**Kick-off: two-wheeled self-balancing robot**

Our navigation group needs a small indoor robot that balances on two wheels, so that students can write balance, odometry and obstacle-avoidance code on real hardware. We will build one a year.

- **Size and mass:** it travels in a case 350 mm high, 250 mm wide and 220 mm long inside, and weighs no more than 3.5 kg. People carry it in one hand; the grip must take a 60 N upward pull.
- **Driving:** 1 m/s on the level with torque left to recover balance, a 10 degree ramp, and 40 mm clear under the body. Each wheel must deliver and withstand 1.05 N m peak.
- **Odometry:** steps of 0.5 mm or finer at each wheel.
- **Power:** 24 V on board, 12 W average, four hours between charges. Our charger has a two-pole T connector. We charge overnight, and the building forbids unattended lithium charging.
- **Surroundings:** dry rooms up to 30 °C with hard floors. It will topple forwards and backwards from standing, often, and must drive again afterwards.
- **Use:** it must notice obstacles ahead. Students choose modes and adjust one setting on the machine, without a computer. A stop control must cut motor power, and releasing it must not restart the drives.
- **Cost:** aim for 1,000 euros of bought parts and outside work.

The workshop has the usual printers, saws, lathes, mills and routers. Firms nearby do welding, casting, moulding, sheet metal, gear cutting, finishing and circuit boards.

The designer's answer:

**What the wheels have to do**

I size everything for the full 3.5 kg, or 34 N. On the 10 degree ramp each wheel needs 34 × sin 10° × 0.0635 / 2 = 0.19 N m, if I take a 127 mm tyre. The 1.05 N m peak is 16.5 N at the tread, against 17 N of weight on each wheel. A tyre on a hard floor slips at about that force, so more torque would be wasted.

The tyre follows from the ground clearance. A 34 mm gearmotor beside the axle, a floor plate and its screw heads reach 15.7 mm below the axle line, and the wall round the gears reaches 19 mm. 40 mm of clearance then asks for at least a 118 mm wheel. A stock 5 inch foam-cored model aircraft tyre gives 44.5 mm and leaves something for squash.

For the motor I take a brushed 24 V type of 0.028 N m/A and 12.5 ohms, with a 30.9:1 spur gearbox. The cost aim decides this: a brushless servo with its own drive would take much of the money twice over. An L298N bridge is cheap too, but it drops about 3 V. The remaining 21 V give 1.68 A at stall, and 0.028 × 1.68 × 30.9 × 0.72 efficiency = 1.05 N m. At 1 m/s the back-EMF is 13.6 V, which leaves 0.59 A, or 0.37 N m. Rolling along takes an estimated 0.15 A of that, so about 0.27 N m is left for catching a fall.

**Two long motors between two wheels**

With an encoder behind it, each motor is 81.5 mm long. End to end on the axle line, two motors, two 2.5 mm side plates and two 43 mm tyres make 254 mm with no gaps, and the case is 250 mm. So the motors lie side by side, the right one ahead of the axle and the left one behind it. Each fills the 84.2 mm between the side plates. The left drive is the right one turned half round, so one set of drawings serves both.

Each motor now needs a step across to its wheel. A belt over so short a distance would need a tensioner, so I use two equal steel spur gears, module 0.8 with 36 teeth, on 28.8 mm centres. Peak tooth force is 1.05 / 0.0144 = 73 N. The side plate is laser-cut, but the seat for the gearbox's boss and the hole and slot for the bearing block's dowels are milled in one set-up. That sets the mesh, and nobody has to adjust it. The motor's screws sit in slots and only clamp.

Could the wheel sit straight on a 5 mm gearbox shaft? I allow five times the static load for a threshold, 86 N. At 40 mm from the boss that is 280 MPa, before the flat is cut and with the gearbox's own bearings taking the moment. An 8 mm axle in two 688 bearings, 22 mm apart, sees 86 × 42.4 / 50.3 = 72 MPa at its shoulder, before any notch effect; tripled, it is still under C45's 340 MPa yield. I take the separate axle, in C45. Gear, drive collar and both hub halves stack against that shoulder, and one M8 nut clamps them and squeezes the tyre between the hub flanges. Two 3 mm dowels at 7 mm radius drive the inner hub half, with 75 N on each at peak.

For odometry I put an 18-pole magnet on the motor's tail over two Hall latches. Counting every edge gives 36 × 30.9 = 1112 steps a wheel turn, or 0.36 mm. A disc on the axle would see the gears' backlash but would need 30 times the resolution. The price is that the 0.08 mm between the spur gears, 0.35 mm at the tread, goes unmeasured, as does the gearbox's own play.

**Weight at the top**

Four hours at 12 W is 48 Wh. Lithium is ruled out. Lead-acid at some 35 Wh/kg would weigh 1.4 kg and bring the robot to about 3.7 kg. Twenty AA nickel-metal hydride cells hold 24 × 2.4 = 58 Wh in 0.56 kg.

The pack could lie on the lowest deck, 53 mm above the axle. Taken alone, a mass there falls with a time constant of √(0.053 / 9.81) = 0.07 s. Under the top deck it is 180 mm up and the figure is 0.135 s, so a high pack slows the whole robot's fall and gives the balance loop more time. So the pack hangs under the top deck, on two straps and two strips of tape that stop it sliding.

That gives three decks on three posts. The lowest must fit between the side plates because the gears turn outside them. The middle one clears the tyres by 8.9 mm, so it can be a full 163 mm circle. All three are 6 mm polycarbonate: it survives knocks that would crack acrylic, it insulates the boards, and students can see the lamps through it. A full disc weighs about 150 g; 3 mm aluminium would weigh more and need insulating. For one robot a year, decks are routed, posts turned, brackets cut from sheet, and the gear walls and the heat sink's cage printed. Nothing needs a mould or a press tool.

The handle is a 12.5 mm bar on an M6 bolt whose flat head sits in the top deck's underside. With 60 N midway between front and rear posts the moment is 2.0 N m. If only 45 mm of sound width beside the bolt's pocket carries it, the stress is 7.6 MPa. There are 24 mm for fingers under the bar.

**Falling over, seeing and stopping**

Unpowered, the robot tips about 56 degrees back or 62 degrees forward before the first bumper or its tie touches the floor. It can then roll on over that contact, so there are bumpers at the upper deck as well. All are lengths of EPDM hose held by cable ties. One sits on a rod between the side plates, low in front; the others are slit or notched over the deck edges, and are replaced in minutes. A black plate at the rear of the top deck stands between the push buttons and the floor.

Two sonars turned 16 degrees outward and two infrared rangers turned 30 degrees look ahead. A display, four keys and a knob serve the students. The stop button opens the motor supply and clears a latch that only a separate button sets again. Mean current above 0.5 A also trips the drives, after 1.8 s of stall.

No cable crosses a turning joint. The motors' wires and most of the controls' run down the rear posts under ties, with in-line plugs for the pack and each motor.

**Putting it together**

Each drive is built complete on its side plate, then both are screwed to the belly plate. The lower deck goes on as the motor leads are drawn up through it, and the screws into its edges also hold the gear walls. Middle and top decks are fitted out on the bench, and the wheels go on last. Service has two awkward points. A motor comes off only with its side plate, and the wheel nut lies inside the hub's recess, so it needs a slotted tube key.

**Check against the brief**

- Size: met, 307 high, 212 wide, 185 mm long over bumpers and ties.
- Mass: met on estimate, 2.9 kg; to be weighed.
- Grip, 60 N: met for a central pull: even tripled at the pocket, the stress is 23 MPa, and polycarbonate yields near 60. A pull at one end of the bar adds 2.7 N m at the bolt, to be worked out and tested.
- Speed: met by calculation, with about 0.27 N m in hand at 1 m/s, or 0.17 N m at 22 V. The lean that this catches is to be worked out.
- Ramp: not shown. 0.28 N m needed with guessed rolling losses against 0.31 N m at 0.5 A is too close; if the measured current is higher, motor and bridge must be uprated.
- Clearance: 44.5 mm under the gear walls, met if the loaded tyre squashes under 4.5 mm; to be measured.
- Peak torque, 1.05 N m: just met on paper at 24 V, with no margin, and missed at 22 V: 1.52 A gives 0.95 N m. The winding must drop to 11 ohms at the same N m/A; to be tested. The unhardened gear flanks then see an estimated 420 MPa; their limit and the gearbox's are still to be found.
- Odometry: met, 0.36 mm, with backlash unseen; if the group can't allow that, the axle needs its own disc.
- Supply and power: 24 V, met. Motors at 0.15 A each take 7.2 W and electronics 3 W before regulator losses, but the 0.15 A is a guess and 12 W isn't shown; to be tested.
- Running time: 4.8 h at 12 W, met with a new pack; below 83% of its capacity it must be replaced.
- Charging: met, no lithium and a T plug. Whether the charger suits NiMH and fills the pack overnight is to be asked.
- 30 °C rooms: to be tested. I estimate that the bridge's heat sink rises 58 °C at rated current, to 88 °C. Bare metal that hot burns at a touch, so a printed ABS cage with 4 mm slots surrounds the sink, its outside about 3 mm from the sink but 1.6 mm from its screw's head, under a slot that must be closed. The estimate is for the sink without its cage, which will add to it. The test is to be run with the cage on, and must show that the cage neither softens nor gets too hot to touch, or the sink must grow.
- Toppling and obstacle coverage: to be tested. Straight ahead is 16 degrees off both sonars' axes; if their beams don't reach it, they must be turned in.
- Controls: met. Stop: provided for in the circuit, its latch to be tested. There is no brake, so a stopped robot falls over.
- Volume: met, one a year without moulds or press tools.
- Cost: not costed; to be priced before release. Brushed motors, home-made encoders, the L298N and hose bumpers serve it.

The gears turn behind the tyres, where a finger fits into the 18 mm between side plate and tyre. Supervision won't keep it out of the teeth, and the 3 mm between gears and tyre is too tight for a lid. So each gear pair has a fixed wall round it, printed in ABS, that stops 1.5 mm short of the tyre's widest part and of the hub. The wall is to be checked for rubbing with the robot's weight on the turning wheel. It doesn't keep grit out, and nothing is sealed: the bearings have shields and the encoders covers, no more. Whether that suits the group's floors is an open question to them; if not, the gears need a closed case, and the wheels must move outward to make room for it.

design.py (build123d, millimetres) builds the pieces and their assembly, and ends with product, the parts list, where each made piece names the folder of its shop programs. Its other words: bodies: what moves as one, the first standing still; joins: how the copies of a body hold; joints: a tree, each at 0 in the pose drawn; holds_by: the pair that keeps a setting, or hand, or load; stops: copies that meet at the end of a range; couples: gears, screws, belts and cables; rolls: how it runs on the floor; cables: drawn only; order: each copy with the way it comes from, and how far; show: about six seconds of the product at work; along: threaded on before the wire is fixed; yearly: how many are made in a year; spec: the ratings, loads, sizes and flows of such a product; drives: what moves each axis; balances: it walks, flies, swims or balances; unit: two parts of one bought reducer or screw. Part 1 of 3:

FILE: design.py
"""+x is forward, +y is left."""
import math

from build123d import *


# ---------------------------------------------------------------- standard parts
PITCH = {2: 0.4, 2.5: 0.45, 3: 0.5, 4: 0.7, 5: 0.8, 6: 1, 8: 1.25}
CLEAR = {2: 2.4, 2.5: 2.9, 3: 3.4, 4: 4.5, 5: 5.5, 6: 6.6}
KEY = {2.5: 1.5, 3: 2, 4: 2.5, 5: 3, 6: 4}
HEADS = {"ISO4762": {3: (5.5, 3)}, "ISO7380": {2.5: (4.7, 1.5), 3: (5.7, 1.65), 4: (7.6, 2.2), 5: (9.5, 2.75), 6: (10.5, 3.3)},
         "ISO7045": {2: (4, 1.6), 2.5: (5, 2.1), 3: (5.6, 2.4), 4: (8, 3.1)}, "ISO4017": {4: (7, 2.8)}}
NUTS = {2.5: (5, 2), 3: (5.5, 2.4), 6: (10, 5.2)}
WASHERS = {3: (3.2, 7, 0.5), 4: (4.3, 9, 0.8), 5: (5.3, 10, 1)}
THIN_NUT, LOCK_NUT, FINE_PITCH, CLINCH_D = 3, 4, 0.75, 4.2
W3, W4 = (WASHERS[d][2] for d in (3, 4))
DOWEL_D, DOWEL_FIT = 3, 0.02  # a hole that grips a dowel is so much under its size, one that slips over it so much over
EDGE = 0.3  # lead-in on bores and shaft ends
PCB, HEADER_PITCH, SOCKET_H = 1.6, 2.54, 8.5
JST_H = {2: 6, 2.5: 7}  # heights of the PH and XH sockets, by pitch
BOARD_HOLE = 3.2
TIE_T, TIE_W, TIE_HEAD = 1.1, 3.6, 5.5
BASE = (Align.CENTER, Align.CENTER, Align.MIN)
HANG = (Align.CENTER, Align.CENTER, Align.MAX)

# ---------------------------------------------------------------- wheels ("out" is the distance from the robot's middle, along the axle)
TYRE_D, TYRE_W, TRACK = 127, 43, 169
AXLE_Z = TYRE_D / 2
GROOVES, GROOVE_W = (2.6, 7.8, 13), 1.1
PIPS, PIP_R, PIP_D, PIP_DEPTH, PIP_TURN = 4, 42, 3.5, 0.5, 80  # the mould's round marks in each sidewall
HUB_D, HUB_L, HUB_FLANGE, RECESS_D, RECESS_DEPTH, RECESS_R = 62, 17.5, 2.5, 34, 9, 3
HUB_BARREL_D, HUB_LEAD, TYRE_BORE, TYRE_SQUEEZE = 38, 1, 37, 1.7  # the barrel stretches the tyre, and the flanges squeeze it by a tenth and drive it
DRIVE_PIN_R, DRIVE_PIN_L, DRIVE_PIN_IN, DRIVE_PIN_HOLE = 7, 16, 8, 3.3  # the pins drive the inner half; the outer one is clamped to it at any angle
NUT_D, NUT_L, NUT_FLATS, NUT_RIM = 19, 9, 13, 3.5
COLLAR_D, COLLAR_SCREW_AT = 26, 4
HUB_WEB = HUB_L - RECESS_DEPTH

# ---------------------------------------------------------------- base (heights of the drive are above the axle)
DECK_D, DECK_T, BASE_W = 163, 6, 84.2
PLATE_L, PLATE_T, PLATE_BOTTOM, PLATE_TOP, PLATE_KNEE, PLATE_SOLE = 143, 2.5, -8.5, 32.8, 6, 99
PLATE_IN = BASE_W / 2
PLATE_OUT = PLATE_IN + PLATE_T
EDGE_SCREW_X, EDGE_THREAD = 47, 9
ROD_X, ROD_UP, ROD_D, ROD_THREAD = 64, 7.5, 9.5, 9
BELLY_L, BELLY_T = 98, 5
BELLY_Z = AXLE_Z + PLATE_BOTTOM - BELLY_T

AXLE_D, AXLE_FIT, SHOULDER_D, AXLE_FLAT, AXLE_THREAD, AXLE_TAP = 8, 0.02, 10, 3.3, 11, 9
AXLE_CENTRE_D, AXLE_LEAD = 4.6, 0.8
SEAT_CORNER = 0.2  # the largest fillet at the axle's shoulder that a 688 bearing clears
BEARING_D, BEARING_W, INNER_RING_D, OUTER_RING_BORE, BEARING_GAP = 16, 5, 10.6, 11, 17  # bearing 688
BLOCK_W, BLOCK_L, BLOCK_BOTTOM, FOOT_W, FOOT_H, FOOT_R, LIP_D = 20, 30, -10, 37, 5.5, 6.5, 13.5
BLOCK_SCREWS, BLOCK_DOWELS, BLOCK_STEP, BLOCK_STEP_L = [(-6, 12.5), (6, 12.5)], [(-6, 20), (6, 20)], 10.5, 13
BLOCK_THREAD, BLOCK_DOWEL_L, FOOT_SCREW_X, BLOCK_TOP_SCREW_OUT = 7, 8, 15, 30
SLOT_DOWEL, SEAT_DOWEL = BLOCK_DOWELS
DOWEL_SEAT_D, DOWEL_SLOT = DOWEL_D + DOWEL_FIT, 1  # the dowel nearer the motor places the block; the other clocks it, in a slot along their line
BLOCK_TOP = PLATE_TOP - DECK_T
BEARING_SLEEVE_D, BEARING_SLEEVE_BORE, END_PLAY, AXLE_SHORT = 10.5, 8.1, 0.2, 0.3  # the end screw clamps the inner rings; the outer rings float
BEARING_SPAN = 2 * BEARING_W + BEARING_GAP
SEAT_DEPTH = BEARING_SPAN + END_PLAY
FOOT_SCREW_OUT = PLATE_IN - BLOCK_L / 2
CHANNEL_W, CHANNEL_DEPTH = FOOT_W + 0.3, PLATE_BOTTOM - BLOCK_BOTTOM

MODULE, TEETH, BACKLASH, GEAR_W, TEETH_OUT = 0.8, 36, 0.08, 7.5, 52.5  # the pair runs behind the tyre, with a wall round it; its unhardened flanks carry 220 MPa at the rated torque, 420 at stall
WHEEL_GEAR_HUB, MOTOR_GEAR_HUB = (16, 5.5, 3), (14, 6.5, 4)  # diameter, length, set screw
GEAR_D = MODULE * (TEETH + 2)
GEAR_OUT, PINION_OUT, COLLAR_OUT = TEETH_OUT - WHEEL_GEAR_HUB[1], TEETH_OUT - MOTOR_GEAR_HUB[1], TEETH_OUT + GEAR_W
COLLAR_L = TRACK / 2 - HUB_WEB - COLLAR_OUT
NUT_OUT = TRACK / 2 + HUB_WEB
AXLE_IN = PLATE_IN - BEARING_SPAN + AXLE_SHORT
AXLE_L = NUT_OUT + NUT_L - AXLE_IN
SHOULDER = (PLATE_IN - AXLE_IN, GEAR_OUT - AXLE_IN)
FLAT = (SHOULDER[1] + 0.5, SHOULDER[1] + 20.5)
WALL_T, WALL_ROOM, WALL_GAP, WALL_FOOT, WALL_EAR, WALL_SLOPE_R = 2, 1.8, 1.5, 2, 8, 38  # the wall round each gear pair keeps fingers out; it slopes down from hub to tyre
WALL_HUB, WALL_TYRE = (TRACK / 2 - half - WALL_GAP - PLATE_OUT for half in (HUB_L, TYRE_W / 2))

GEARBOX_D, GEARBOX_L, CAN_D, CAN_L, MOTOR_UP, MOTOR_PCD = 34, 24, 30, 37, 9.5, 28
GEARBOX_RATIO, OUTPUT_D, OUTPUT_FLAT, OUTPUT_OFFSET, OUTPUT_ANGLE, BOSS_D, TAIL_D = 30.9, 5, 2, 7, 135, 10, 2.5
MOTOR_SLOT, SLOT_BEHIND, MOTOR_THREAD = 8, 0.5, 5
BOSS_SEAT_D, GEAR_KEY_HOLE = BOSS_D + 0.02, 3.2  # the seat of the gearbox's boss sets the gears' centres; the hole lets a key through the motor gear
OUTPUT_AT = (OUTPUT_OFFSET * math.cos(math.radians(OUTPUT_ANGLE)), OUTPUT_OFFSET * math.sin(math.radians(OUTPUT_ANGLE)))
PINION_UP = MOTOR_UP + OUTPUT_AT[1]
PINION_X = math.sqrt((MODULE * TEETH) ** 2 - PINION_UP ** 2)
MOTOR_X = PINION_X - OUTPUT_AT[0]
MOTOR_HOLES = [(MOTOR_PCD / 2 * math.cos(math.radians(a)), MOTOR_PCD / 2 * math.sin(math.radians(a))) for a in (90, 210, 330)]
GEAR_KEY_R = round(math.dist(OUTPUT_AT, MOTOR_HOLES[0]), 1)
MOTOR_L = GEARBOX_L + CAN_L
CAP_D, CAP_L, TAB_X, TAB, TAB_SHOULDER, TAB_SLOT = 27, 4, 10.3, (0.5, 2.8, 4.6), 4, (3.4, 1)  # the motor's brush cap and solder tabs
CUP_BORE, CUP_L, CUP_END, CUP_WINDOW_D, CUP_WINDOW_AT = CAP_D - 0.08, 24.5, 1.5, 10, 7.5  # tight on the brush cap, window up
CUP_PAD_D, CUP_PAD_T = 20, 4  # foam, squeezed by a third between the cup and the far side plate
ENCODER_D, ENCODER_HOLE, ENCODER_GAP, MAGNET_D, MAGNET_T, MAGNET_GAP = 26.4, 4, 2, 11, 2.5, 2
MAGNET_POLES = 18  # some 15 mT at the Hall latches; both edges of two channels give 1112 counts a wheel turn, 0.36 mm each
CUP_BACK = MOTOR_L - CAP_L + CUP_L
MOTOR_WIRE_Y = CUP_BACK - CUP_WINDOW_AT - PLATE_IN
MOTOR_WIRE_HOLE = 11
HARNESS_TIE_AT, HARNESS_D, MOTOR_PLUG_AT, MOTOR_PLUG_TURN, MOTOR_PLUG_SIZE = (-29, -38, 103.5), 5.5, (-51, -30, 102), -50, (9, 6, 8)

# ---------------------------------------------------------------- posts and decks (a deck's height is that of its underside)
POST_X, POST_Y, FRONT_POST_X = -67, 25.6, 69.4
POSTS = [(POST_X, -POST_Y), (POST_X, POST_Y), (FRONT_POST_X, 0)]
LOWER_POST_D, LOWER_POST_L, UPPER_POST_D, UPPER_POST_L, POST_THREAD = 7.2, 38, 9.5, 102, 11
STANDOFF_AF, STANDOFF_L, STANDOFF_STUD, STUD_L = 6.4, 18, 8, 25
LOWER_Z = AXLE_Z + BLOCK_TOP
LOWER_TOP = LOWER_Z + DECK_T
MIDDLE_Z = LOWER_TOP + LOWER_POST_L + 2 * W4
MIDDLE_TOP = MIDDLE_Z + DECK_T
STANDOFF_Z = MIDDLE_TOP + W4 + UPPER_POST_L
TOP_Z = STANDOFF_Z + STANDOFF_L + W4
TOP = TOP_Z + DECK_T
WIRE_SLOT_X, WIRE_SLOT_L, WIRE_SLOT_W = -50, 22, 10
WIRE_HOLE, WIRE_HOLE_D, SERIAL_HOLE, SERIAL_HOLE_D = (6, -50), 8, (2, 6), 13  # each passes its cables' plugs
SCRIBE_X, SCRIBE_Y, SCRIBE_W, SCRIBE_DEPTH = (-28, 62), 48, 1, 0.2

# ---------------------------------------------------------------- bumpers, cut from hose
HOSE_D, HOSE_BORE = 25, 17
TOP_BUMPER, MIDDLE_BUMPER, LOWER_BUMPER = (-78.5, 40, 27, 18), (-77.5, 40, HOSE_D, HOSE_BORE), (-80, 42, HOSE_D, HOSE_BORE)  # x of the centre, length, outside, bore
TOP_TIES, MIDDLE_TIES, LOWER_TIES, TIE_HOLE_D = (-12.5, 12.5), (-11, 11), (0,), 5
SLEEVE_D, UPPER_SLEEVE_L, LOWER_SLEEVE_L = 16.5, 110, 38
ROD_SLEEVE_D, ROD_SLEEVE_BORE, ROD_SLEEVE_L, ROD_TIE_Y = 19, 9, 82, -20
SHELL_BACK, SHELL_X = 2.4, 73  # the upright front bumpers
LOWER_SHELL_Z, LOWER_SHELL_L, UPPER_SHELL_Z, UPPER_SHELL_L, UPPER_SHELL_LEAN = 91, 55, 199, 75, 4.5
LOWER_SHELL_TIES, UPPER_SHELL_TIES = (118,), (225, 239.5)
NOTCH_PLAY = 0.5
LOWER_NOTCHES = [(z - LOWER_SHELL_Z - NOTCH_PLAY, z - LOWER_SHELL_Z + DECK_T + NOTCH_PLAY) for z in (LOWER_Z, MIDDLE_Z)]
LOWER_NOTCH_FLOOR = HOSE_BORE / 2 - 0.3
UPPER_NOTCHES, UPPER_NOTCH_FLOOR = [(TOP_Z - UPPER_SHELL_Z - NOTCH_PLAY, TOP - UPPER_SHELL_Z + 2 * NOTCH_PLAY)], 3.5
LOOM_X, LOOM_R = -58.5, 3.7  # the wires that run down each rear post
BUNDLE_R, BUNDLE_OFF = 2.8, 7  # the controls' wires, beside the rear right spacer
LEAD_R, LEAD_OFF, LEAD_TURN, LEAD_UP = 1.5, 5, 35, 4.7  # the right sonar's wires, beside the front right spacer
RIGHT_POST_TIES, LEFT_POST_TIES = (188, 217.5, 236), (184.5, 200, 218)

# ---------------------------------------------------------------- top deck
HANDLE_D, HANDLE_L, HANDLE_Z, HANDLE_NOTCH_W, HANDLE_NOTCH, HANDLE_R, DIMPLE_D = 12.5, 89, 300.3, 16.5, 2.4, 1, 5
STEM_L, STEM_HEAD_D, STEM_HEAD = 40, 15, 2  # a flat-headed bolt, flush in the deck's underside; its nut clamps the deck on this head
STEM_POCKET_D = STEM_HEAD_D + 0.4
GUARD_T, GUARD_BACK, GUARD_HALF, GUARD_TIP, GUARD_WAIST, GUARD_NOSE, GUARD_KNOB_HOLE = 6, -78, 54, (-54, -46), (-52, 40), -48.5, 12.5
KNOB_X, KNOB_D, KNOB_L, KNOB_BORE_L, KNOB_SCREW_AT, POT_SHAFT_D, POT_FLAT = -56.5, 14, 9, 6.5, 3.2, 6, 1.5
KNOB_Z, KNOB_EDGE = TOP + GUARD_T + 0.5, 0.6
POT_D, POT_L, POT_BUSH_D, POT_BUSH_L, POT_SWEEP, POT_LUG_X, POT_LUG_HOLE = 16, 9, 7, 9, 300, -7.8, 3
BUTTONS, BUTTON_BODY, BUTTON_CAP_D, BUTTON_CAP_L, BUTTON_CAP_GAP, BUTTON_THREAD_D = [(-45.8, -42.5), (-45.8, 42.5)], (12.5, 7, 10), 7.3, 6.3, 1.5, 6
BUTTON_FRAME_W, BUTTON_FRAME_L, BUTTON_FRAME_T = 9, 9, 0.4
KEYS, KEY_HOLE_D, KEY_D = [(-42.2, y) for y in (-24, -8, 8, 24)], 10, 7.5
KEYPAD_X, KEYPAD_W, KEYPAD_L, KEYPAD_T = -38, 20, 68, 1.5
KEY_BLOCK_X, KEY_BLOCK_W, KEY_BLOCK_L, KEY_BLOCK_H, KEY_SCREW_Y = -34, 12, 78, 10, 30
KEY_BLOCK_Z = TOP_Z - KEYPAD_T - KEY_BLOCK_H
DISPLAY_X, DISPLAY_PCB, DISPLAY_HOLES, DISPLAY_GLASS, DISPLAY_DROP = 45.5, (36, 80), (31, 75), (24, 71, 7), 8  # 16 x 2 character module
DISPLAY_Z = TOP_Z - DISPLAY_DROP - PCB
DISPLAY_SCREWS = [(DISPLAY_X + i * DISPLAY_HOLES[0] / 2, j * DISPLAY_HOLES[1] / 2) for i in (-1, 1) for j in (-1, 1)]

CELL_D, CELL_L, CELL_PITCH, CELL_ROWS, WRAP_T = 14.2, 50, 14.3, (7, 6, 7), 0.4  # AA cells
ROW_PITCH = CELL_PITCH * math.sin(math.radians(60))
CELLS = [((k - (n - 1) / 2) * CELL_PITCH, (1 - row) * ROW_PITCH) for row, n in enumerate(CELL_ROWS) for k in range(n)]
WRAP_R = CELL_D / 2 + WRAP_T
PACK_L, PACK_W, PACK_H = CELL_L + 2, (CELL_ROWS[0] - 1) * CELL_PITCH + 2 * WRAP_R, 2 * (ROW_PITCH + WRAP_R)
PACK_TAPE = (12, 80, 0.5)  # clear tape, pressed by each strap; the two strips hold 900 N fore and aft, 300 in a fall
WRAP_DENT_R, WRAP_DENT_OUT = 4, 1.5  # the wrap sinks in between the cells' ends
PACK_Z, GIRDLE_SPAN = TOP_Z - PACK_TAPE[2] - PACK_H / 2, PACK_W - 2 * TIE_T - 0.6
STRAP_X, STRAP_HOLE_Y, STRAP_HOLE_D, GIRDLE_W = 16.3, 49.5, 6.5, 5.5
STRAP_HOLES = [(i * STRAP_X, j * STRAP_HOLE_Y) for i in (-1, 1) for j in (-1, 1)]
PAD = (24, 36, 4)  # foam tape under the pack
PLUG_AT, PLUG_SIZE, PACK_LEAD_TIE_AT = (-44, 36, 206.5), (14, 7.5, 16), (-10, 56.5, 242)

# ---------------------------------------------------------------- motor driver and its bracket
DRIVER_SIZE, DRIVER_HOLE, DRIVER_Z, DRIVER_STANDOFF = 44, 18.5, 225, 6
DRIVER_HOLES = [(i * DRIVER_HOLE, j * DRIVER_HOLE) for i in (-1, 1) for j in (-1, 1)]
BRACKET_T, BRACKET_R, BRACKET_X, BRACKET_W, BRACKET_DROP, BRACKET_FLANGE, BRACKET_EARS, BRACKET_EAR = 2, 2, -28, 49, 51.5, 12, 70, 7.5
DRIVER_X = BRACKET_X - DRIVER_STANDOFF
BRIDGE_BODY, BRIDGE_TAB, BRIDGE_LIFT, BRIDGE_HOLE_UP, BRIDGE_V = (20, 4.5, 10.7), (20, 1.6, 17.5), 3, 17.7, 19.5  # L298N, Multiwatt 15
SINK_T, SINK_R, SINK_W, SINK_LEG, SINK_L, SINK_LIFT = 1.5, 1.5, 27.5, 14, 18, 4
SINK_SLOT_W, SINK_SLOT_L, SINK_SLOT_PITCH = 2, 7, 6.5
CAGE_T, CAGE_BACK, CAGE_W, CAGE_H, CAGE_SIDE, CAGE_FLOOR = 1, 33, 33.4, 21, 10, 17  # keeps fingers off the sink; its floor ends behind the driver's lamps
CAGE_SLOT_W, CAGE_SLOT_PITCH = 4, 6

# ---------------------------------------------------------------- middle deck
PANEL_W, PANEL_H, PANEL_T, PANEL_R = 62, 36.5, 1.5, 2
PANEL_X = POST_X + UPPER_POST_D / 2
PANEL_Z = MIDDLE_TOP + W4
ROCKER_AT, ROCKER_CUT, STOP_AT, STOP_HOLE_D = (9.3, 22), (13, 19.2), (-9.8, 23), 12  # across to the right, up
PANEL_SLOTS, PANEL_SLOT = [(-9.5, 8), (9.5, 8)], (7, 3.8)
PANEL_TIES, PANEL_TIE_SLOT = (7, 28.5), (1.8, 4.4)
PANEL_TIE_U = POST_Y - UPPER_POST_D / 2 - TIE_T / 2

STACK_SIZE, STACK_HOLE, STACK_Y, BOARD_LIFT, STACK_GAP, STACK_CAP, SPACER_D = 75, 33.5, -24.7, 12, 11, 6, 6.4
STACK_HOLES = [(i * STACK_HOLE, j * STACK_HOLE) for i in (-1, 1) for j in (-1, 1)]
CONTROLLER_Z = MIDDLE_TOP + W3 + BOARD_LIFT
EXPANSION_Z = CONTROLLER_Z + PCB + STACK_GAP
STACK_STUD, STACK_THREAD = 6, 7
STACK_PINS, STACKERS = 16, [(-34.5, 6), (34.5, 6)]
LINK_W, LINK_Y, LINK_HOLE_Y, DECODER_GAP = 48, 39, 20, 5
LINK_HOLES = [(i * STACK_HOLE, j * LINK_HOLE_Y) for i in (-1, 1) for j in (-1, 1)]
DECODER_Z = [MIDDLE_Z - k * (DECODER_GAP + PCB) for k in (1, 2)]
REGULATOR_W, REGULATOR_L, REGULATOR_HOLES, REGULATOR_GAP = 23, 88, [(3.5, -39.5), (3.5, 39.5)], 3
REGULATOR_X = WIRE_SLOT_X
MODULE_SIZE, MODULES = (8, 21, 24), [(-5.5, -24), (-5.5, 24)]
FUSE_BOARD = (46, 64)
INCLINOMETER, INCLINOMETER_EAR, INCLINOMETER_SCREW_X = (60, 48, 21), (90, 20, 4), 40

MOUNT_W, MOUNT_T, MOUNT_H, MOUNT_FOOT, MOUNT_HEAD, MOUNT_NECK, MOUNT_CORNER = 56, 6, 49.5, 6, 23, 9, 3
EYE_D, EYE_BORE, EYE_L, EYE_PITCH, EYE_UP, PILOT_LAMP_UP, PILOT_LAMP_D = 16, 16.5, 12, 26, 37, 42.5, 3
MOUNT_SCREW_U, MOUNT_LIFT, MOUNT_AT, MOUNT_TURN = 24.5, 28, (51.3, 33.8), 16
SONAR_PCB, SONAR_HOLES, SONAR_SPACER, SONAR_SPACER_D = (45.7, 21.3), [(-20.3, -8.1), (20.3, 8.1)], 5.5, 4.5
SONAR_THREAD, SONAR_STUD, SONAR_SPACER_THREAD = 3.6, 3, 4.5
MOUNT_Z = MIDDLE_TOP + W3 + MOUNT_LIFT
MOUNT_FEET = [(MOUNT_AT[0] - u * math.sin(math.radians(MOUNT_TURN)), s * (MOUNT_AT[1] + u * math.cos(math.radians(MOUNT_TURN))))
              for s in (-1, 1) for u in (MOUNT_SCREW_U, -MOUNT_SCREW_U)]
RANGER, RANGER_EARS, RANGER_AT, RANGER_TURN, RANGER_TAPE = (29.5, 13.5, 13), 37, (56, 29.5), 30, 1

# Sockets, terminals and the parts that are pieces of their own, on each board: x, y of the middle, angle, and for sockets their pins and pitch
DRIVER_AT = {"supply": (0, -17, 0, 3, 3.5), "left motor": (-17, -0.7, -90, 2, 3.5), "right motor": (17, -0.7, 90, 2, 3.5),
             "left logic": (-10.3, -19, 0, 3, HEADER_PITCH), "right logic": (10.3, -19, 0, 3, HEADER_PITCH), "ready": (0, 0, 0, 2, HEADER_PITCH)}
DRIVER_LAMPS = {"green": [(-8.5, 2), (8.5, 2)], "red": [(-8.5, -4.8), (8.5, -4.8)]}
CONTROLLER_AT = {"supply": (-27.5, -22, -90, 2, 2.5), "programming": (12, 25, 90, 6, HEADER_PITCH)}  # both are keyed and open at the board's edge
CONTROLLER_LAMPS, TANTALUMS = [(13, -34.3), (18.3, -34.3), (23.6, -34.3)], [(-15, -34.3), (-2.3, -34.3)]
EXPANSION_AT = {"controls": (-10.2, -35.2, 0, 15, HEADER_PITCH), "wheels": (-10.2, -31.4, 0, 15, HEADER_PITCH), "driver": (-28, 15.5, 90, 9, HEADER_PITCH),
                "display": (28.5, 22.5, 90, 4, HEADER_PITCH), "left sonar": (28.5, 12, 90, 3, HEADER_PITCH), "left ranger": (28.5, 2.7, 90, 3, HEADER_PITCH),
                "right ranger": (28.5, -6.6, 90, 3, HEADER_PITCH), "right sonar": (28.5, -15.9, 90, 3, HEADER_PITCH), "link": (-2, 34, 0, 4, HEADER_PITCH),
                "battery": (4, 6, 0, 2, HEADER_PITCH), "reset": (-22, 34, 0, 2, HEADER_PITCH)}
RISER_AT, RISER_H, RISER_LAMPS = (-29.5, -1.3), 15, [(-5.5, 0), (0.6, 0)]
LINK_AT = {"serial": (-2.8, 15, 0, 12, HEADER_PITCH)}
LINK_LAMPS, PHONE_AT, PHONE_SIZE, JACK_AT, JACK_SIZE = [(x, 21) for x in (10, 2.3, -5.4, -13.1)], (21, 17), (13, 14, 15), (-24.3, 17), (9, 14.4, 11)
PHONE_PEGS, PHONE_PEG_HOLE, JACK_LEGS, JACK_LEG_HOLE = [(-6, 0.5), (6, 0.5)], 2.3, [(0, -6.5), (0, -0.5), (-4.7, -3.5)], 1.6  # Connfly DS1133 and CUI PJ-102AH
DECODER_AT = {"encoder": (15, -20, 0, 4, 1), "counts": (-15, -20, 0, 4, 1)}  # JST SH, both with 5 V, A, B, ground
REGULATOR_AT = {"24 V": (5.5, 16, 0, 3, 2.5), "5 V": (6, 28, 0, 2, 2.5), "12 V": (6, -17, 0, 2, 2)}  # JST XH 3, XH 2 and PH 2: each rail has a plug of its own
REGULATOR_CAN_AT = (6, -28.5)
FUSE_AT = {"pack": (8, -22, -90, 2, 5), "robot": (6.5, 25, 180, 3, 5), "sense": (17, 6, 90, 2, HEADER_PITCH)}
HOLDER_AT, HOLDER_SIZE, BULK_AT, BULK_D, BULK_L = (-9, -8), (16, 7, 9), (-15, 17), 16, 21
HOLDER_LEGS, HOLDER_LEG_HOLE = (9.9, 3.4), 1.8  # mini blade fuse holder
ENCODER_AT = {"lead": (0, -7.9, 0, 6, 2)}


# ================================================================ shapes that repeat
def tap_hole(d, depth):
    """What a blind tapped hole takes away, from z = 0 down: the thread, and the core hole 2 pitches deeper."""
    core, end = (d - PITCH[d]) / 2, depth + 2 * PITCH[d]
    with BuildPart(mode=Mode.PRIVATE) as hole:
        with BuildSketch(Plane.XZ):
            Polygon((0, 0), (0, -end - 0.6 * core), (core, -end), (core, -depth), (d / 2, -depth), (d / 2, -EDGE), (d / 2 + EDGE, 0), align=None)
        revolve(axis=Axis.Z)
    return hole.part


def pin_hole(depth):
    """A blind reamed hole that grips a dowel, 1 deeper than the dowel goes, from z = 0 down."""
    r, core, mouth = (DOWEL_D - DOWEL_FIT) / 2, DOWEL_D / 2 - 0.1, DOWEL_D / 2 + EDGE
    with BuildPart(mode=Mode.PRIVATE) as hole:
        with BuildSketch(Plane.XZ):
            Polygon((0, 0), (0, -depth - 1.6 - 0.6 * core), (core, -depth - 1.6), (core, -depth - 1), (r, -depth - 1), (r, r - mouth), (mouth, 0), align=None)
        revolve(axis=Axis.Z)
    return hole.part


def facing(origin, normal):
    return Location(Plane(origin=origin, z_dir=normal))


def rims(part, radius):
    return part.edges().filter_by(GeomType.CIRCLE).filter_by(lambda e: abs(e.radius - radius) < 1e-4)


def gear_outline():
    """Involute teeth, 20 degrees, with a tooth on +x."""
    pitch_r, angle = MODULE * TEETH / 2, math.radians(20)
    base, root, tip = pitch_r * math.cos(angle), pitch_r - 1.25 * MODULE, GEAR_D / 2
    involute = lambda a: math.tan(a) - a
    half = lambda r: (math.pi * MODULE / 2 - BACKLASH / 2) / (2 * pitch_r) + involute(angle) - involute(math.acos(min(base / r, 1)))
    at = lambda r, a: (r * math.cos(a), r * math.sin(a))
    step, flank = 2 * math.pi / TEETH, (root, pitch_r - 0.2 * MODULE, tip)
    with BuildSketch(mode=Mode.PRIVATE) as outline:
        with BuildLine():
            for k in range(TEETH):
                ThreePointArc(*[at(r, k * step - half(r)) for r in flank])
                Line(at(tip, k * step - half(tip)), at(tip, k * step + half(tip)))
                ThreePointArc(*[at(r, k * step + half(r)) for r in flank[::-1]])
                Line(at(root, k * step + half(root)), at(root, (k + 1) * step - half(root)))
        make_face()
    return outline.sketch


# ================================================================ wheels and drive
def make_tyre():
    r, w, bead, rim, bore = TYRE_D / 2, TYRE_W / 2, HUB_L - HUB_FLANGE + TYRE_SQUEEZE, HUB_D / 2, TYRE_BORE / 2
    wall = [(rim, bead), (36, w - 1.6), (44, w), (52, w - 1.5), (58, w - 5.6), (62, 9)]
    with BuildPart() as tyre:
        with BuildSketch(Plane.XZ):
            with BuildLine():
                skin = Spline(*wall, (r, 0), *[(x, -z) for x, z in wall[::-1]])
                Polyline(skin @ 1, (bore, -bead), (bore, bead), skin @ 0)
            make_face()
            tread = [skin @ (k / 400) for k in range(130, 201)]
            for z in GROOVES:
                spot = min(tread, key=lambda p: abs(p.Y - z))
                with Locations((spot.X - 0.3, spot.Y), (spot.X - 0.3, -spot.Y)):
                    Circle(GROOVE_W / 2, mode=Mode.SUBTRACT)
        revolve(axis=Axis.Z)
        for side in (Plane.XY, Plane.YX):
            with Locations(side.offset(w - PIP_DEPTH)), PolarLocations(PIP_R, PIPS, PIP_TURN):
                Cylinder(PIP_D / 2, 2 * PIP_DEPTH, align=BASE, mode=Mode.SUBTRACT)
    return tyre.part


def make_hub_half():
    with BuildPart() as hub:
        Cylinder(HUB_BARREL_D / 2, HUB_L, align=BASE)
        with Locations((0, 0, HUB_L)):
            Cylinder(HUB_D / 2, HUB_FLANGE, align=HANG)
            Cylinder(RECESS_D / 2, RECESS_DEPTH, align=HANG, mode=Mode.SUBTRACT)
        fillet(rims(hub, RECESS_D / 2).sort_by(Axis.Z)[0], RECESS_R)
        Hole(AXLE_D / 2)
        chamfer([rims(hub, HUB_D / 2).sort_by(Axis.Z)[-1], rims(hub, RECESS_D / 2).sort_by(Axis.Z)[-1]], EDGE)
        chamfer(rims(hub, HUB_BARREL_D / 2).sort_by(Axis.Z)[0], HUB_LEAD)
        chamfer(rims(hub, AXLE_D / 2), EDGE)
        with GridLocations(2 * DRIVE_PIN_R, 0, 2, 1):
            Hole(DRIVE_PIN_HOLE / 2)
        chamfer(rims(hub, DRIVE_PIN_HOLE / 2).group_by(Axis.Z)[0], EDGE)
    return hub.part


def make_wheel_nut():
    with BuildPart() as nut:
        Cylinder(NUT_D / 2, NUT_L, align=BASE)
        chamfer(nut.edges().filter_by(GeomType.CIRCLE), EDGE)
        with Locations((0, 0, NUT_RIM)), GridLocations(0, NUT_FLATS + NUT_D, 1, 2):
            Box(NUT_D, NUT_D, NUT_L, align=BASE, mode=Mode.SUBTRACT)
        Hole(AXLE_D / 2)  # M8
    return nut.part


def make_drive_collar():
    with BuildPart() as collar:
        Cylinder(COLLAR_D / 2, COLLAR_L, align=BASE)
        Hole(AXLE_D / 2)
        chamfer(collar.edges().filter_by(GeomType.CIRCLE), EDGE)
        with Locations((0, 0, COLLAR_L)), GridLocations(2 * DRIVE_PIN_R, 0, 2, 1):
            add(pin_hole(DRIVE_PIN_IN), mode=Mode.SUBTRACT)
        with Locations(facing((0, 0, COLLAR_SCREW_AT), (0, 1, 0))):
            Cylinder(2, COLLAR_D, align=BASE, mode=Mode.SUBTRACT)  # M4
    return collar.part


def spur_gear(bore, hub_d, hub_l, screw_d):
    with BuildPart() as gear:
        Cylinder(hub_d / 2, hub_l, align=BASE)
        with BuildSketch(Plane.XY.offset(hub_l)):
            add(gear_outline())
        extrude(amount=GEAR_W)
        Hole(bore / 2)
        chamfer(rims(gear, bore / 2), EDGE)
        with Locations(facing((0, 0, hub_l / 2), (0, 1, 0))):
            Cylinder(screw_d / 2, hub_d, align=BASE, mode=Mode.SUBTRACT)  # tapped
    return gear.part


def make_wheel_gear():
    return spur_gear(AXLE_D, *WHEEL_GEAR_HUB)


def make_motor_gear():
    with BuildPart() as gear:
        add(spur_gear(OUTPUT_D, *MOTOR_GEAR_HUB))
        with Locations((GEAR_KEY_R, 0)):
            Hole(GEAR_KEY_HOLE / 2)
    return gear.part


def make_axle():
    """Seats for two 688 bearings, a shoulder, the seat of gear, collar and hub with its flat, and an M8 end."""
    seat, slip, (a, b), centre = AXLE_D / 2, (AXLE_D - AXLE_FIT) / 2, SHOULDER, AXLE_CENTRE_D / 2
    with BuildPart() as axle:
        with BuildSketch(Plane.XZ):
            Polygon((0, 0), (seat - EDGE, 0), (seat, EDGE), (seat, a), (SHOULDER_D / 2, a), (SHOULDER_D / 2, b), (slip, b), (slip, AXLE_L - AXLE_LEAD),
                    (slip - AXLE_LEAD, AXLE_L), (centre, AXLE_L), (0, AXLE_L - centre / math.tan(math.radians(30))), align=None)
        revolve(axis=Axis.Z)
        with Locations((0, AXLE_FLAT, FLAT[0])):
            Box(AXLE_D, AXLE_D, FLAT[1] - FLAT[0], align=(Align.CENTER, Align.MIN, Align.MIN), mode=Mode.SUBTRACT)
        with Locations(facing((0, 0, 0), (0, 0, -1))):
            add(tap_hole(5, AXLE_TAP), mode=Mode.SUBTRACT)
    return axle.part


def make_bearing_block():
    """z = 0 is the face that lies on the side plate; the origin is on the axle."""
    with BuildPart() as block:
        with BuildSketch() as outline:
            with Locations((0, BLOCK_BOTTOM)):
                Rectangle(BLOCK_W, BLOCK_TOP - BLOCK_BOTTOM, align=(Align.CENTER, Align.MIN))
                Rectangle(FOOT_W, FOOT_H, align=(Align.CENTER, Align.MIN))
            fillet(outline.vertices().group_by(Axis.Y)[1].sort_by(Axis.X)[1:3], FOOT_R)
        extrude(amount=-BLOCK_L)
        with Locations((0, BLOCK_STEP, -BLOCK_L)):
            Box(FOOT_W, BLOCK_TOP, BLOCK_STEP_L, align=(Align.CENTER, Align.MIN, Align.MIN), mode=Mode.SUBTRACT)
        CounterBoreHole(LIP_D / 2, BEARING_D / 2, SEAT_DEPTH)  # 16 H7, for two 688 bearings
        chamfer(rims(block, BEARING_D / 2).sort_by(Axis.Z)[-1], EDGE)
        with Locations(*BLOCK_SCREWS):
            add(tap_hole(3, BLOCK_THREAD), mode=Mode.SUBTRACT)
        with Locations(*BLOCK_DOWELS):
            add(pin_hole(BLOCK_DOWEL_L - PLATE_T), mode=Mode.SUBTRACT)
        with Locations(facing((0, BLOCK_TOP, BLOCK_TOP_SCREW_OUT - PLATE_IN), (0, 1, 0))):
            add(tap_hole(3, BLOCK_THREAD), mode=Mode.SUBTRACT)
        with Locations(*[facing((s * FOOT_SCREW_X, BLOCK_BOTTOM, FOOT_SCREW_OUT - PLATE_IN), (0, 1, 0)) for s in (-1, 1)]):
            Cylinder(1.5, FOOT_H + 1, align=BASE, mode=Mode.SUBTRACT)  # M3
    return block.part


def tube(outside, bore, length, edge=0):
    with BuildPart() as piece:
        Cylinder(outside / 2, length, align=BASE)
        Hole(bore / 2)
        if edge:
            chamfer(rims(piece, outside / 2), edge)
    return piece.part


def make_bearing_sleeve():
    return tube(BEARING_SLEEVE_D, BEARING_SLEEVE_BORE, BEARING_GAP, EDGE)


def make_side_plate():
    """The origin is on the axle; a dowel hole, a dowel slot and the boss's seat, cut in one set-up, hold the gears' centres."""
    x, sole, slot = PLATE_L / 2, PLATE_SOLE / 2, MOTOR_SLOT / 2 - SLOT_BEHIND
    with BuildPart() as plate:
        with BuildSketch() as flat:
            Polygon((-sole, PLATE_BOTTOM), (sole, PLATE_BOTTOM), (x, PLATE_KNEE), (x, PLATE_TOP), (-x, PLATE_TOP), (-x, PLATE_KNEE), align=None)
            fillet(flat.vertices(), 1)
            with Locations(*[(MOTOR_X + u + slot, MOTOR_UP + v) for u, v in MOTOR_HOLES]):
                SlotCenterToCenter(MOTOR_SLOT, CLEAR[3], mode=Mode.SUBTRACT)
            with Locations(SLOT_DOWEL):
                SlotCenterToCenter(DOWEL_SLOT, DOWEL_SEAT_D, mode=Mode.SUBTRACT)
        extrude(amount=PLATE_T)
        Hole(LIP_D / 2)
        with Locations(*BLOCK_SCREWS, *[(s * u, v) for s in (-1, 1) for u, v in ((EDGE_SCREW_X, PLATE_TOP - DECK_T / 2), (ROD_X, ROD_UP))]):
            Hole(CLEAR[3] / 2)
        with Locations(SEAT_DOWEL):
            Hole(DOWEL_SEAT_D / 2)
        with Locations((PINION_X, PINION_UP)):
            Hole(BOSS_SEAT_D / 2)
        openings = plate.faces().sort_by(Axis.Z)[0].inner_wires()
        chamfer([edge for seat in (*BLOCK_DOWELS, (PINION_X, PINION_UP)) for edge in openings.sort_by_distance(seat)[0].edges()], EDGE)
    return plate.part


def make_gear_wall():
    """z = 0 lies on the side plate; the origin is on the axle. The edge screws hold its foot."""
    ear_y, between, turn = PLATE_TOP - DECK_T / 2, (PINION_X / 2, PINION_UP / 2), math.degrees(math.atan2(PINION_UP, PINION_X))
    room = GEAR_D + 2 * WALL_ROOM
    with BuildPart() as wall:
        with BuildSketch():
            with Locations(between):
                SlotCenterToCenter(MODULE * TEETH, room + 2 * WALL_T, rotation=turn)
        extrude(amount=WALL_HUB, dir=(0, 0, 1))
        with BuildSketch(Plane.XZ):
            Polygon((HUB_D / 2, WALL_HUB), (WALL_SLOPE_R, WALL_TYRE), (TYRE_D, WALL_TYRE), (TYRE_D, WALL_HUB + 1), (HUB_D / 2, WALL_HUB + 1), align=None)
        revolve(axis=Axis.Z, mode=Mode.SUBTRACT)
        with Locations((0, ear_y, 0)):
            Box(2 * EDGE_SCREW_X + WALL_EAR, WALL_EAR, WALL_FOOT, align=BASE)
        with BuildSketch():
            with Locations(between):
                SlotCenterToCenter(MODULE * TEETH, room, rotation=turn)
        extrude(amount=WALL_HUB + 1, dir=(0, 0, 1), mode=Mode.SUBTRACT)
        with Locations((MOTOR_X + MOTOR_HOLES[2][0], MOTOR_UP + MOTOR_HOLES[2][1], 0)):
            Cylinder(WASHERS[3][1] / 2 + 0.5, W3 + HEADS["ISO4762"][3][1] + 0.5, align=BASE, mode=Mode.SUBTRACT)  # clears a motor screw's head
        with Locations((-EDGE_SCREW_X, ear_y), (EDGE_SCREW_X, ear_y)):
            Hole(CLEAR[3] / 2)
    return wall.part


def make_belly_plate():
    with BuildPart() as belly:
        Box(BELLY_L, 2 * PLATE_OUT, BELLY_T, align=BASE)
        with Locations((0, 0, BELLY_T)):
            Box(CHANNEL_W, 2 * PLATE_OUT, CHANNEL_DEPTH, align=HANG, mode=Mode.SUBTRACT)  # takes the bearing blocks' feet
        with GridLocations(2 * FOOT_SCREW_X, 2 * FOOT_SCREW_OUT, 2, 2):
            Hole(CLEAR[3] / 2)
    return belly.part


def tapped_rod(outside, length, thread, depth):
    with BuildPart() as rod:
        Cylinder(outside / 2, length, align=BASE)
        chamfer(rod.edges().filter_by(GeomType.CIRCLE), EDGE)
        with Locations((0, 0, length), facing((0, 0, 0), (0, 0, -1))):
            add(tap_hole(thread, depth), mode=Mode.SUBTRACT)
    return rod.part


def make_cross_rod():
    return tapped_rod(ROD_D, BASE_W, 3, ROD_THREAD)


def make_lower_post():
    return tapped_rod(LOWER_POST_D, LOWER_POST_L, 4, POST_THREAD)


def make_upper_post():
    return tapped_rod(UPPER_POST_D, UPPER_POST_L, 4, POST_THREAD)


# The gearmotor: z = 0 is its mounting face, and the output shaft points to +z.
def make_gearbox():
    with BuildPart() as case:
        Cylinder(GEARBOX_D / 2, GEARBOX_L, align=HANG)
        chamfer(case.edges().filter_by(GeomType.CIRCLE), 0.5)
        with Locations((0, 0, -MOTOR_THREAD - 1.5)):
            Cylinder(GEARBOX_D / 2 - 1.5, GEARBOX_L - MOTOR_THREAD - 3, align=HANG, mode=Mode.SUBTRACT)
        with Locations(OUTPUT_AT):
            Cylinder(BOSS_D / 2, PLATE_T - 0.5, align=BASE)
            Cylinder(OUTPUT_D / 2 + 0.03, 20, mode=Mode.SUBTRACT)
        with Locations(*MOTOR_HOLES):
            Cylinder(1.5, MOTOR_THREAD + 2, align=HANG, mode=Mode.SUBTRACT)
        with Locations((0, 0, -GEARBOX_L)):
            Cylinder(4, 6, mode=Mode.SUBTRACT)
    return case.part


def make_output_shaft():
    with BuildPart() as shaft:
        with Locations((0, 0, -MOTOR_THREAD - 1.6)):
            Cylinder(8, 4.8, align=HANG)  # the last wheel of the train
            Cylinder(OUTPUT_D / 2, COLLAR_OUT - PLATE_IN + MOTOR_THREAD + 1.6, align=BASE)
        chamfer(shaft.edges().sort_by(Axis.Z)[-1], EDGE)
        with Locations((0, OUTPUT_FLAT, PLATE_T + 1)):
            Box(OUTPUT_D, OUTPUT_D, GEARBOX_L, align=(Align.CENTER, Align.MIN, Align.MIN), mode=Mode.SUBTRACT)
    return shaft.part


def make_motor_can():
    with BuildPart() as can:
        with Locations((0, 0, -GEARBOX_L)):
            Cylinder(CAN_D / 2, CAN_L - CAP_L, align=HANG)
            Cylinder(CAP_D / 2, CAN_L, align=HANG)  # brush cap
            Cylinder(4.02, 2, align=BASE)  # pilot
        with Locations((0, 0, -GEARBOX_L - 3)):
            Cylinder(9.9, CAN_L - 6, align=HANG, mode=Mode.SUBTRACT)  # between the magnets
        Hole(TAIL_D / 2 + 0.03)
        with Locations((0, 0, -MOTOR_L)), GridLocations(2 * TAB_X, 0, 2, 1):
            Box(*TAB, align=HANG)
            Box(TAB[0], TAB_SHOULDER, ENCODER_GAP, align=HANG)  # the encoder board lies on these shoulders
    return can.part


def make_armature():
    with BuildPart() as rotor:
        with Locations((0, 0, -MOTOR_THREAD - 6.6)):
            Cylinder(TAIL_D / 2, MOTOR_L + ENCODER_GAP + PCB + MAGNET_GAP + MAGNET_T - MOTOR_THREAD - 6.6, align=HANG)
        with Locations((0, 0, -GEARBOX_L - 3.1)):
            Cylinder(9.5, 24, align=HANG)  # windings
            Cylinder(3.5, CAN_L - 6.2, align=HANG)  # commutator
    return rotor.part


def make_encoder_cup():
    """z = 0 is the closed end."""
    with BuildPart() as cup:
        Cylinder(CAN_D / 2, CUP_L, align=BASE)
        with Locations((0, 0, CUP_END)):
            Cylinder(CUP_BORE / 2, CUP_L, align=BASE, mode=Mode.SUBTRACT)
        chamfer([rims(cup, CAN_D / 2).sort_by(Axis.Z)[0], rims(cup, CUP_BORE / 2).sort_by(Axis.Z)[-1]], EDGE)
        with Locations(facing((0, 0, CUP_WINDOW_AT), (0, 1, 0))):
            Cylinder(CUP_WINDOW_D / 2, CAN_D, align=BASE, mode=Mode.SUBTRACT)
    return cup.part


# ================================================================ decks
def tie_holes(bumper, ties):
    return [(bumper[0] + bumper[2] / 2, y) for y in ties]


DECK_SCREWS = [(0, s * BLOCK_TOP_SCREW_OUT) for s in (-1, 1)]
BELLY_SCREWS = [(i * FOOT_SCREW_X, j * FOOT_SCREW_OUT) for i in (-1, 1) for j in (-1, 1)]
LOWER_DECK_HOLES = {CLEAR[4]: POSTS, CLEAR[3]: DECK_SCREWS, TIE_HOLE_D: tie_holes(LOWER_BUMPER, LOWER_TIES),
                    MOTOR_WIRE_HOLE: [(s * MOTOR_X, s * MOTOR_WIRE_Y) for s in (-1, 1)]}
INCLINOMETER_SCREWS = [(s * INCLINOMETER_SCREW_X, 0) for s in (-1, 1)]
EDGE_SCREWS = [(i * EDGE_SCREW_X, j * PLATE_IN) for j in (-1, 1) for i in (-1, 1)]
STACK_SCREWS = [(x, y + STACK_Y) for x, y in STACK_HOLES]
LINK_SCREWS = [(x, y + LINK_Y) for x, y in LINK_HOLES]
REGULATOR_SCREWS = [(x + REGULATOR_X, y) for x, y in REGULATOR_HOLES]
KEY_SCREWS = [(KEY_BLOCK_X - 2, s * KEY_SCREW_Y) for s in (-1, 1)]
MIDDLE_DECK_HOLES = {CLEAR[4]: POSTS, CLEAR[3]: STACK_SCREWS + LINK_SCREWS + REGULATOR_SCREWS + MOUNT_FEET,
                     TIE_HOLE_D: tie_holes(MIDDLE_BUMPER, MIDDLE_TIES), WIRE_HOLE_D: [WIRE_HOLE], SERIAL_HOLE_D: [SERIAL_HOLE]}
TOP_DECK_HOLES = {CLEAR[4]: POSTS, CLEAR[3]: KEY_SCREWS, CLEAR[2.5]: DISPLAY_SCREWS, TIE_HOLE_D: tie_holes(TOP_BUMPER, TOP_TIES),
                  STRAP_HOLE_D: STRAP_HOLES, KEY_HOLE_D: KEYS, POT_BUSH_D + 0.2: [(KNOB_X, 0)], POT_LUG_HOLE: [(KNOB_X + POT_LUG_X, 0)]}
GUARD_HOLES = {CLEAR[4]: POSTS[:2], TIE_HOLE_D: tie_holes(TOP_BUMPER, TOP_TIES), GUARD_KNOB_HOLE: [(KNOB_X, 0)]}


def make_lower_deck():
    with BuildPart() as deck:
        with BuildSketch():
            Circle(DECK_D / 2)
            Rectangle(DECK_D + 2, BASE_W, mode=Mode.INTERSECT)
        extrude(amount=DECK_T)
        for d, places in {**LOWER_DECK_HOLES, 3: INCLINOMETER_SCREWS}.items():
            with Locations(*places):
                Hole(d / 2)
        with Locations(*[facing((x, y, DECK_T / 2), (0, y, 0)) for x, y in EDGE_SCREWS]):
            add(tap_hole(3, EDGE_THREAD), mode=Mode.SUBTRACT)
    return deck.part


def make_middle_deck():
    with BuildPart() as deck:
        with BuildSketch():
            Circle(DECK_D / 2)
            with Locations((WIRE_SLOT_X, 0)):
                SlotOverall(WIRE_SLOT_L, WIRE_SLOT_W, rotation=90, mode=Mode.SUBTRACT)
        extrude(amount=DECK_T)
        for d, places in MIDDLE_DECK_HOLES.items():
            with Locations(*places):
                Hole(d / 2)
    return deck.part


def make_top_deck():
    with BuildPart() as deck:
        Cylinder(DECK_D / 2, DECK_T, align=BASE)
        for d, places in {**TOP_DECK_HOLES, BUTTON_THREAD_D: BUTTONS}.items():
            with Locations(*places):
                Hole(d / 2)
        with Locations(facing((0, 0, 0), (0, 0, -1))):
            CounterBoreHole(CLEAR[6] / 2, STEM_POCKET_D / 2, STEM_HEAD)
        with BuildSketch(Plane.XY.offset(DECK_T)):  # the centre lines that the pack is set by
            with Locations((sum(SCRIBE_X) / 2, 0)):
                SlotCenterToCenter(SCRIBE_X[1] - SCRIBE_X[0], SCRIBE_W)
            SlotCenterToCenter(2 * SCRIBE_Y, SCRIBE_W, rotation=90)
        extrude(amount=-SCRIBE_DEPTH, mode=Mode.SUBTRACT)
    return deck.part


def make_guard():
    """The curved black plate that stands between the buttons and the floor in a fall."""
    (back, tip), (waist, waist_y) = GUARD_TIP, GUARD_WAIST
    with BuildPart() as guard:
        with BuildSketch() as flat:
            with BuildLine():
                ThreePointArc((back, GUARD_HALF), (GUARD_BACK, 0), (back, -GUARD_HALF))
                Line((back, -GUARD_HALF), (tip, -GUARD_HALF))
                RadiusArc((tip, -GUARD_HALF), (waist, -waist_y), 14)
                ThreePointArc((waist, -waist_y), (GUARD_NOSE, 0), (waist, waist_y))
                RadiusArc((waist, waist_y), (tip, GUARD_HALF), 14)
                Line((tip, GUARD_HALF), (back, GUARD_HALF))
            make_face()
            fillet(flat.vertices().filter_by(lambda v: abs(v.Y) > waist_y + 1), 1)
        extrude(amount=GUARD_T, dir=(0, 0, 1))
        for d, places in GUARD_HOLES.items():
            with Locations(*places):
                Hole(d / 2)
    return guard.part


def make_handle():
    """Along z; the flat for the lock nut faces -y."""
    with BuildPart() as handle:
        Cylinder(HANDLE_D / 2, HANDLE_L)
        fillet(handle.edges().filter_by(GeomType.CIRCLE), HANDLE_R)
        with Locations((0, 0, HANDLE_L / 2)):
            Cone(0, DIMPLE_D / 2, DIMPLE_D / 2 / math.tan(math.radians(30)), align=HANG, mode=Mode.SUBTRACT)  # centre hole
        with Locations((0, HANDLE_NOTCH - HANDLE_D / 2, 0)):
            Box(HANDLE_D, HANDLE_D, HANDLE_NOTCH_W, align=(Align.CENTER, Align.MAX, Align.CENTER), mode=Mode.SUBTRACT)
        with Locations(Plane.XZ):
            Hole(3)  # M6
    return handle.part


def make_knob():
    """The rim is knurled."""
    with BuildPart() as knob:
        Cylinder(KNOB_D / 2, KNOB_L, align=BASE)
        chamfer(knob.edges().filter_by(GeomType.CIRCLE), KNOB_EDGE)
        Cylinder(POT_SHAFT_D / 2, KNOB_BORE_L, align=BASE, mode=Mode.SUBTRACT)  # 6 mm potentiometer shaft
        with Locations(facing((0, 0, KNOB_SCREW_AT), (1, 0, 0))):
            Cylinder(1.5, KNOB_D, align=BASE, mode=Mode.SUBTRACT)  # M3
    return knob.part


def make_key_block():
    with BuildPart() as block:
        Box(KEY_BLOCK_W, KEY_BLOCK_L, KEY_BLOCK_H, align=BASE)
        with Locations(*[(x - KEY_BLOCK_X, y) for x, y in KEY_SCREWS]):
            Hole(CLEAR[3] / 2)
    return block.part

def make_driver_bracket():
    """z = 0 is the top of the flange, x = 0 the face toward the pack."""
    bend = BRACKET_R + BRACKET_T
    with BuildPart() as bracket:
        with BuildSketch(Plane.XZ) as side:
            Polygon((0, 0), (-BRACKET_FLANGE, 0), (-BRACKET_FLANGE, -BRACKET_T), (-BRACKET_T, -BRACKET_T), (-BRACKET_T, -BRACKET_DROP), (0, -BRACKET_DROP), align=None)
            fillet(side.vertices().sort_by_distance((0, 0))[0], bend)
            fillet(side.vertices().sort_by_distance((-BRACKET_T, -BRACKET_T))[0], BRACKET_R)
        extrude(amount=BRACKET_W / 2, both=True)
        with Locations((-BRACKET_FLANGE, 0, 0)):
            Box(BRACKET_EAR, BRACKET_EARS, BRACKET_T, align=(Align.MIN, Align.CENTER, Align.MAX))
        with Locations(*[(x - BRACKET_X, y) for x, y in KEY_SCREWS]):
            Hole(CLEAR[3] / 2)
        with Locations(*[facing((0, u, DRIVER_Z + v - KEY_BLOCK_Z), (1, 0, 0)) for u, v in DRIVER_HOLES]):
            Hole(CLINCH_D / 2, BRACKET_T)  # self-clinching standoffs M3
    return bracket.part


def make_heat_sink():
    """A U of sheet with three fingers in each leg; z = 0 is the inside of its web, which lies on the bridge's tab."""
    with BuildPart() as sink:
        with BuildSketch(Plane.XZ) as side:
            with Locations((0, SINK_T)):
                Rectangle(SINK_W, SINK_LEG, align=(Align.CENTER, Align.MAX))
            fillet(side.vertices().group_by(Axis.Y)[-1], SINK_R + SINK_T)
            with Locations((0, 0)):
                Rectangle(SINK_W - 2 * SINK_T, SINK_LEG, align=(Align.CENTER, Align.MAX), mode=Mode.SUBTRACT)
            fillet(side.vertices().filter_by(lambda v: abs(v.Y) < 1e-6), SINK_R)
        extrude(amount=-SINK_L)
        with BuildSketch(Plane.YZ), Locations((SINK_L / 2, SINK_T - SINK_LEG)), GridLocations(SINK_SLOT_PITCH, 0, 2, 1):
            SlotOverall(2 * SINK_SLOT_L, SINK_SLOT_W, rotation=90)
        extrude(amount=SINK_W, both=True, mode=Mode.SUBTRACT)
        with Locations((0, BRIDGE_HOLE_UP - SINK_LIFT)):
            Hole(CLEAR[3] / 2)
    return sink.part


def make_sink_cage():
    """z = 0 lies under the driver bracket's ears, x = 0 is as on the bracket; open toward the driver board."""
    with BuildPart() as cage:
        with Locations((-CAGE_BACK, 0, 0)):
            Box(CAGE_BACK - CAGE_SIDE, CAGE_W, CAGE_H, align=(Align.MIN, Align.CENTER, Align.MAX))
        with Locations((CAGE_T - CAGE_BACK, 0, -CAGE_T)):
            Box(CAGE_BACK, CAGE_W - 2 * CAGE_T, CAGE_H - 2 * CAGE_T, align=(Align.MIN, Align.CENTER, Align.MAX), mode=Mode.SUBTRACT)
        with Locations((-CAGE_FLOOR, 0, -CAGE_H)):
            Box(CAGE_BACK, CAGE_W - 2 * CAGE_T, 3 * CAGE_T, align=(Align.MIN, Align.CENTER, Align.CENTER), mode=Mode.SUBTRACT)
        with Locations((-BRACKET_FLANGE, 0, 0)):
            Box(BRACKET_EAR, BRACKET_EARS, CAGE_T, align=(Align.MIN, Align.CENTER, Align.MAX))
        with Locations(*[(x - BRACKET_X, y) for x, y in KEY_SCREWS]):
            Hole(CLEAR[3] / 2)
        with BuildSketch(), Locations((-(CAGE_BACK + CAGE_FLOOR) / 2, 0)), GridLocations(0, CAGE_SLOT_PITCH, 1, 5):
            SlotOverall(CAGE_BACK - CAGE_FLOOR - 4, CAGE_SLOT_W)
        extrude(amount=2 * CAGE_H, both=True, mode=Mode.SUBTRACT)  # top and floor
        with BuildSketch(Plane.YZ), Locations((0, -CAGE_H / 2)), GridLocations(CAGE_SLOT_PITCH, 0, 5, 1):
            SlotOverall(CAGE_H - 6, CAGE_SLOT_W, rotation=90)
        extrude(amount=CAGE_BACK + 1, both=True, mode=Mode.SUBTRACT)  # back
        with BuildSketch(Plane.XZ), Locations((-(CAGE_BACK + CAGE_SIDE) / 2, -CAGE_H / 2)), GridLocations(CAGE_SLOT_PITCH, 0, 3, 1):
            SlotOverall(CAGE_H - 6, CAGE_SLOT_W, rotation=90)
        extrude(amount=CAGE_W, both=True, mode=Mode.SUBTRACT)  # sides
    return cage.part


def make_switch_panel():
    with BuildPart() as panel:
        with BuildSketch():
            RectangleRounded(PANEL_W, PANEL_H, PANEL_R, align=(Align.CENTER, Align.MIN))
            with Locations(ROCKER_AT):
                Rectangle(*ROCKER_CUT, mode=Mode.SUBTRACT)  # snap-in rocker, 19 x 13
            with Locations(STOP_AT):
                Circle(STOP_HOLE_D / 2 + 0.1, mode=Mode.SUBTRACT)  # 12 mm panel button
            with Locations(*PANEL_SLOTS):
                SlotOverall(*PANEL_SLOT, mode=Mode.SUBTRACT)
            with Locations(*[(s * PANEL_TIE_U, v) for s in (-1, 1) for v in PANEL_TIES]):
                Rectangle(*PANEL_TIE_SLOT, mode=Mode.SUBTRACT)
        extrude(amount=PANEL_T)
    return panel.part


def make_sonar_mount():
    """y is up from the foot, +z is the way that the sonar looks."""
    gap = MOUNT_H - MOUNT_HEAD - MOUNT_FOOT
    with BuildPart() as mount:
        with BuildSketch() as flat:
            Rectangle(MOUNT_W, MOUNT_H, align=(Align.CENTER, Align.MIN))
            with Locations(*[(s * (MOUNT_NECK + MOUNT_W) / 2, MOUNT_FOOT + gap / 2) for s in (-1, 1)]):
                SlotOverall(MOUNT_W, gap, mode=Mode.SUBTRACT)
            chamfer(flat.vertices().filter_by(lambda v: abs(v.X) > MOUNT_W / 2 - 0.1 and abs(v.Y - MOUNT_FOOT - gap) < 0.1), MOUNT_CORNER)
            with Locations((0, EYE_UP)), GridLocations(EYE_PITCH, 0, 2, 1):
                Circle(EYE_BORE / 2, mode=Mode.SUBTRACT)
            with Locations((0, PILOT_LAMP_UP)):
                Circle(PILOT_LAMP_D / 2, mode=Mode.SUBTRACT)
        extrude(amount=MOUNT_T / 2, both=True)
        with Locations(*[facing((s * MOUNT_SCREW_U, 0, 0), (0, 1, 0)) for s in (-1, 1)]):
            Cylinder(BOARD_HOLE / 2, MOUNT_FOOT, align=BASE, mode=Mode.SUBTRACT)
        with Locations(*[facing((u, EYE_UP + v, -MOUNT_T / 2), (0, 0, -1)) for u, v in SONAR_HOLES]):
            add(tap_hole(2, SONAR_THREAD), mode=Mode.SUBTRACT)
    return mount.part


# ================================================================ bumpers
def slit_hose(length, outside, bore, slit):
    """Along z, with the slit that takes the deck toward +x."""
    with BuildPart() as hose:
        Cylinder(outside / 2, length)
        Hole(bore / 2)
        Box(outside, slit, length, align=(Align.MIN, Align.CENTER, Align.CENTER), mode=Mode.SUBTRACT)
    return hose.part


def make_top_bumper():
    return slit_hose(*TOP_BUMPER[1:], DECK_T + GUARD_T)


def make_middle_bumper():
    return slit_hose(*MIDDLE_BUMPER[1:], DECK_T)


def make_lower_bumper():
    return slit_hose(*LOWER_BUMPER[1:], DECK_T)


def half_hose(length, notches, floor):
    """Upright, open toward -x, with a notch for each deck that it passes."""
    with BuildPart() as shell:
        Cylinder(HOSE_D / 2, length, align=BASE)
        Hole(HOSE_BORE / 2)
        for x, (low, high) in [(-SHELL_BACK, (0, length)), *[(floor, notch) for notch in notches]]:
            with Locations((x, 0, low)):
                Box(HOSE_D, HOSE_D + 2, high - low, align=(Align.MAX, Align.CENTER, Align.MIN), mode=Mode.SUBTRACT)
    return shell.part


def make_upper_front_bumper():
    return half_hose(UPPER_SHELL_L, UPPER_NOTCHES, UPPER_NOTCH_FLOOR)


def make_lower_front_bumper():
    return half_hose(LOWER_SHELL_L, LOWER_NOTCHES, LOWER_NOTCH_FLOOR)


def make_upper_sleeve():
    return tube(SLEEVE_D, UPPER_POST_D, UPPER_SLEEVE_L)
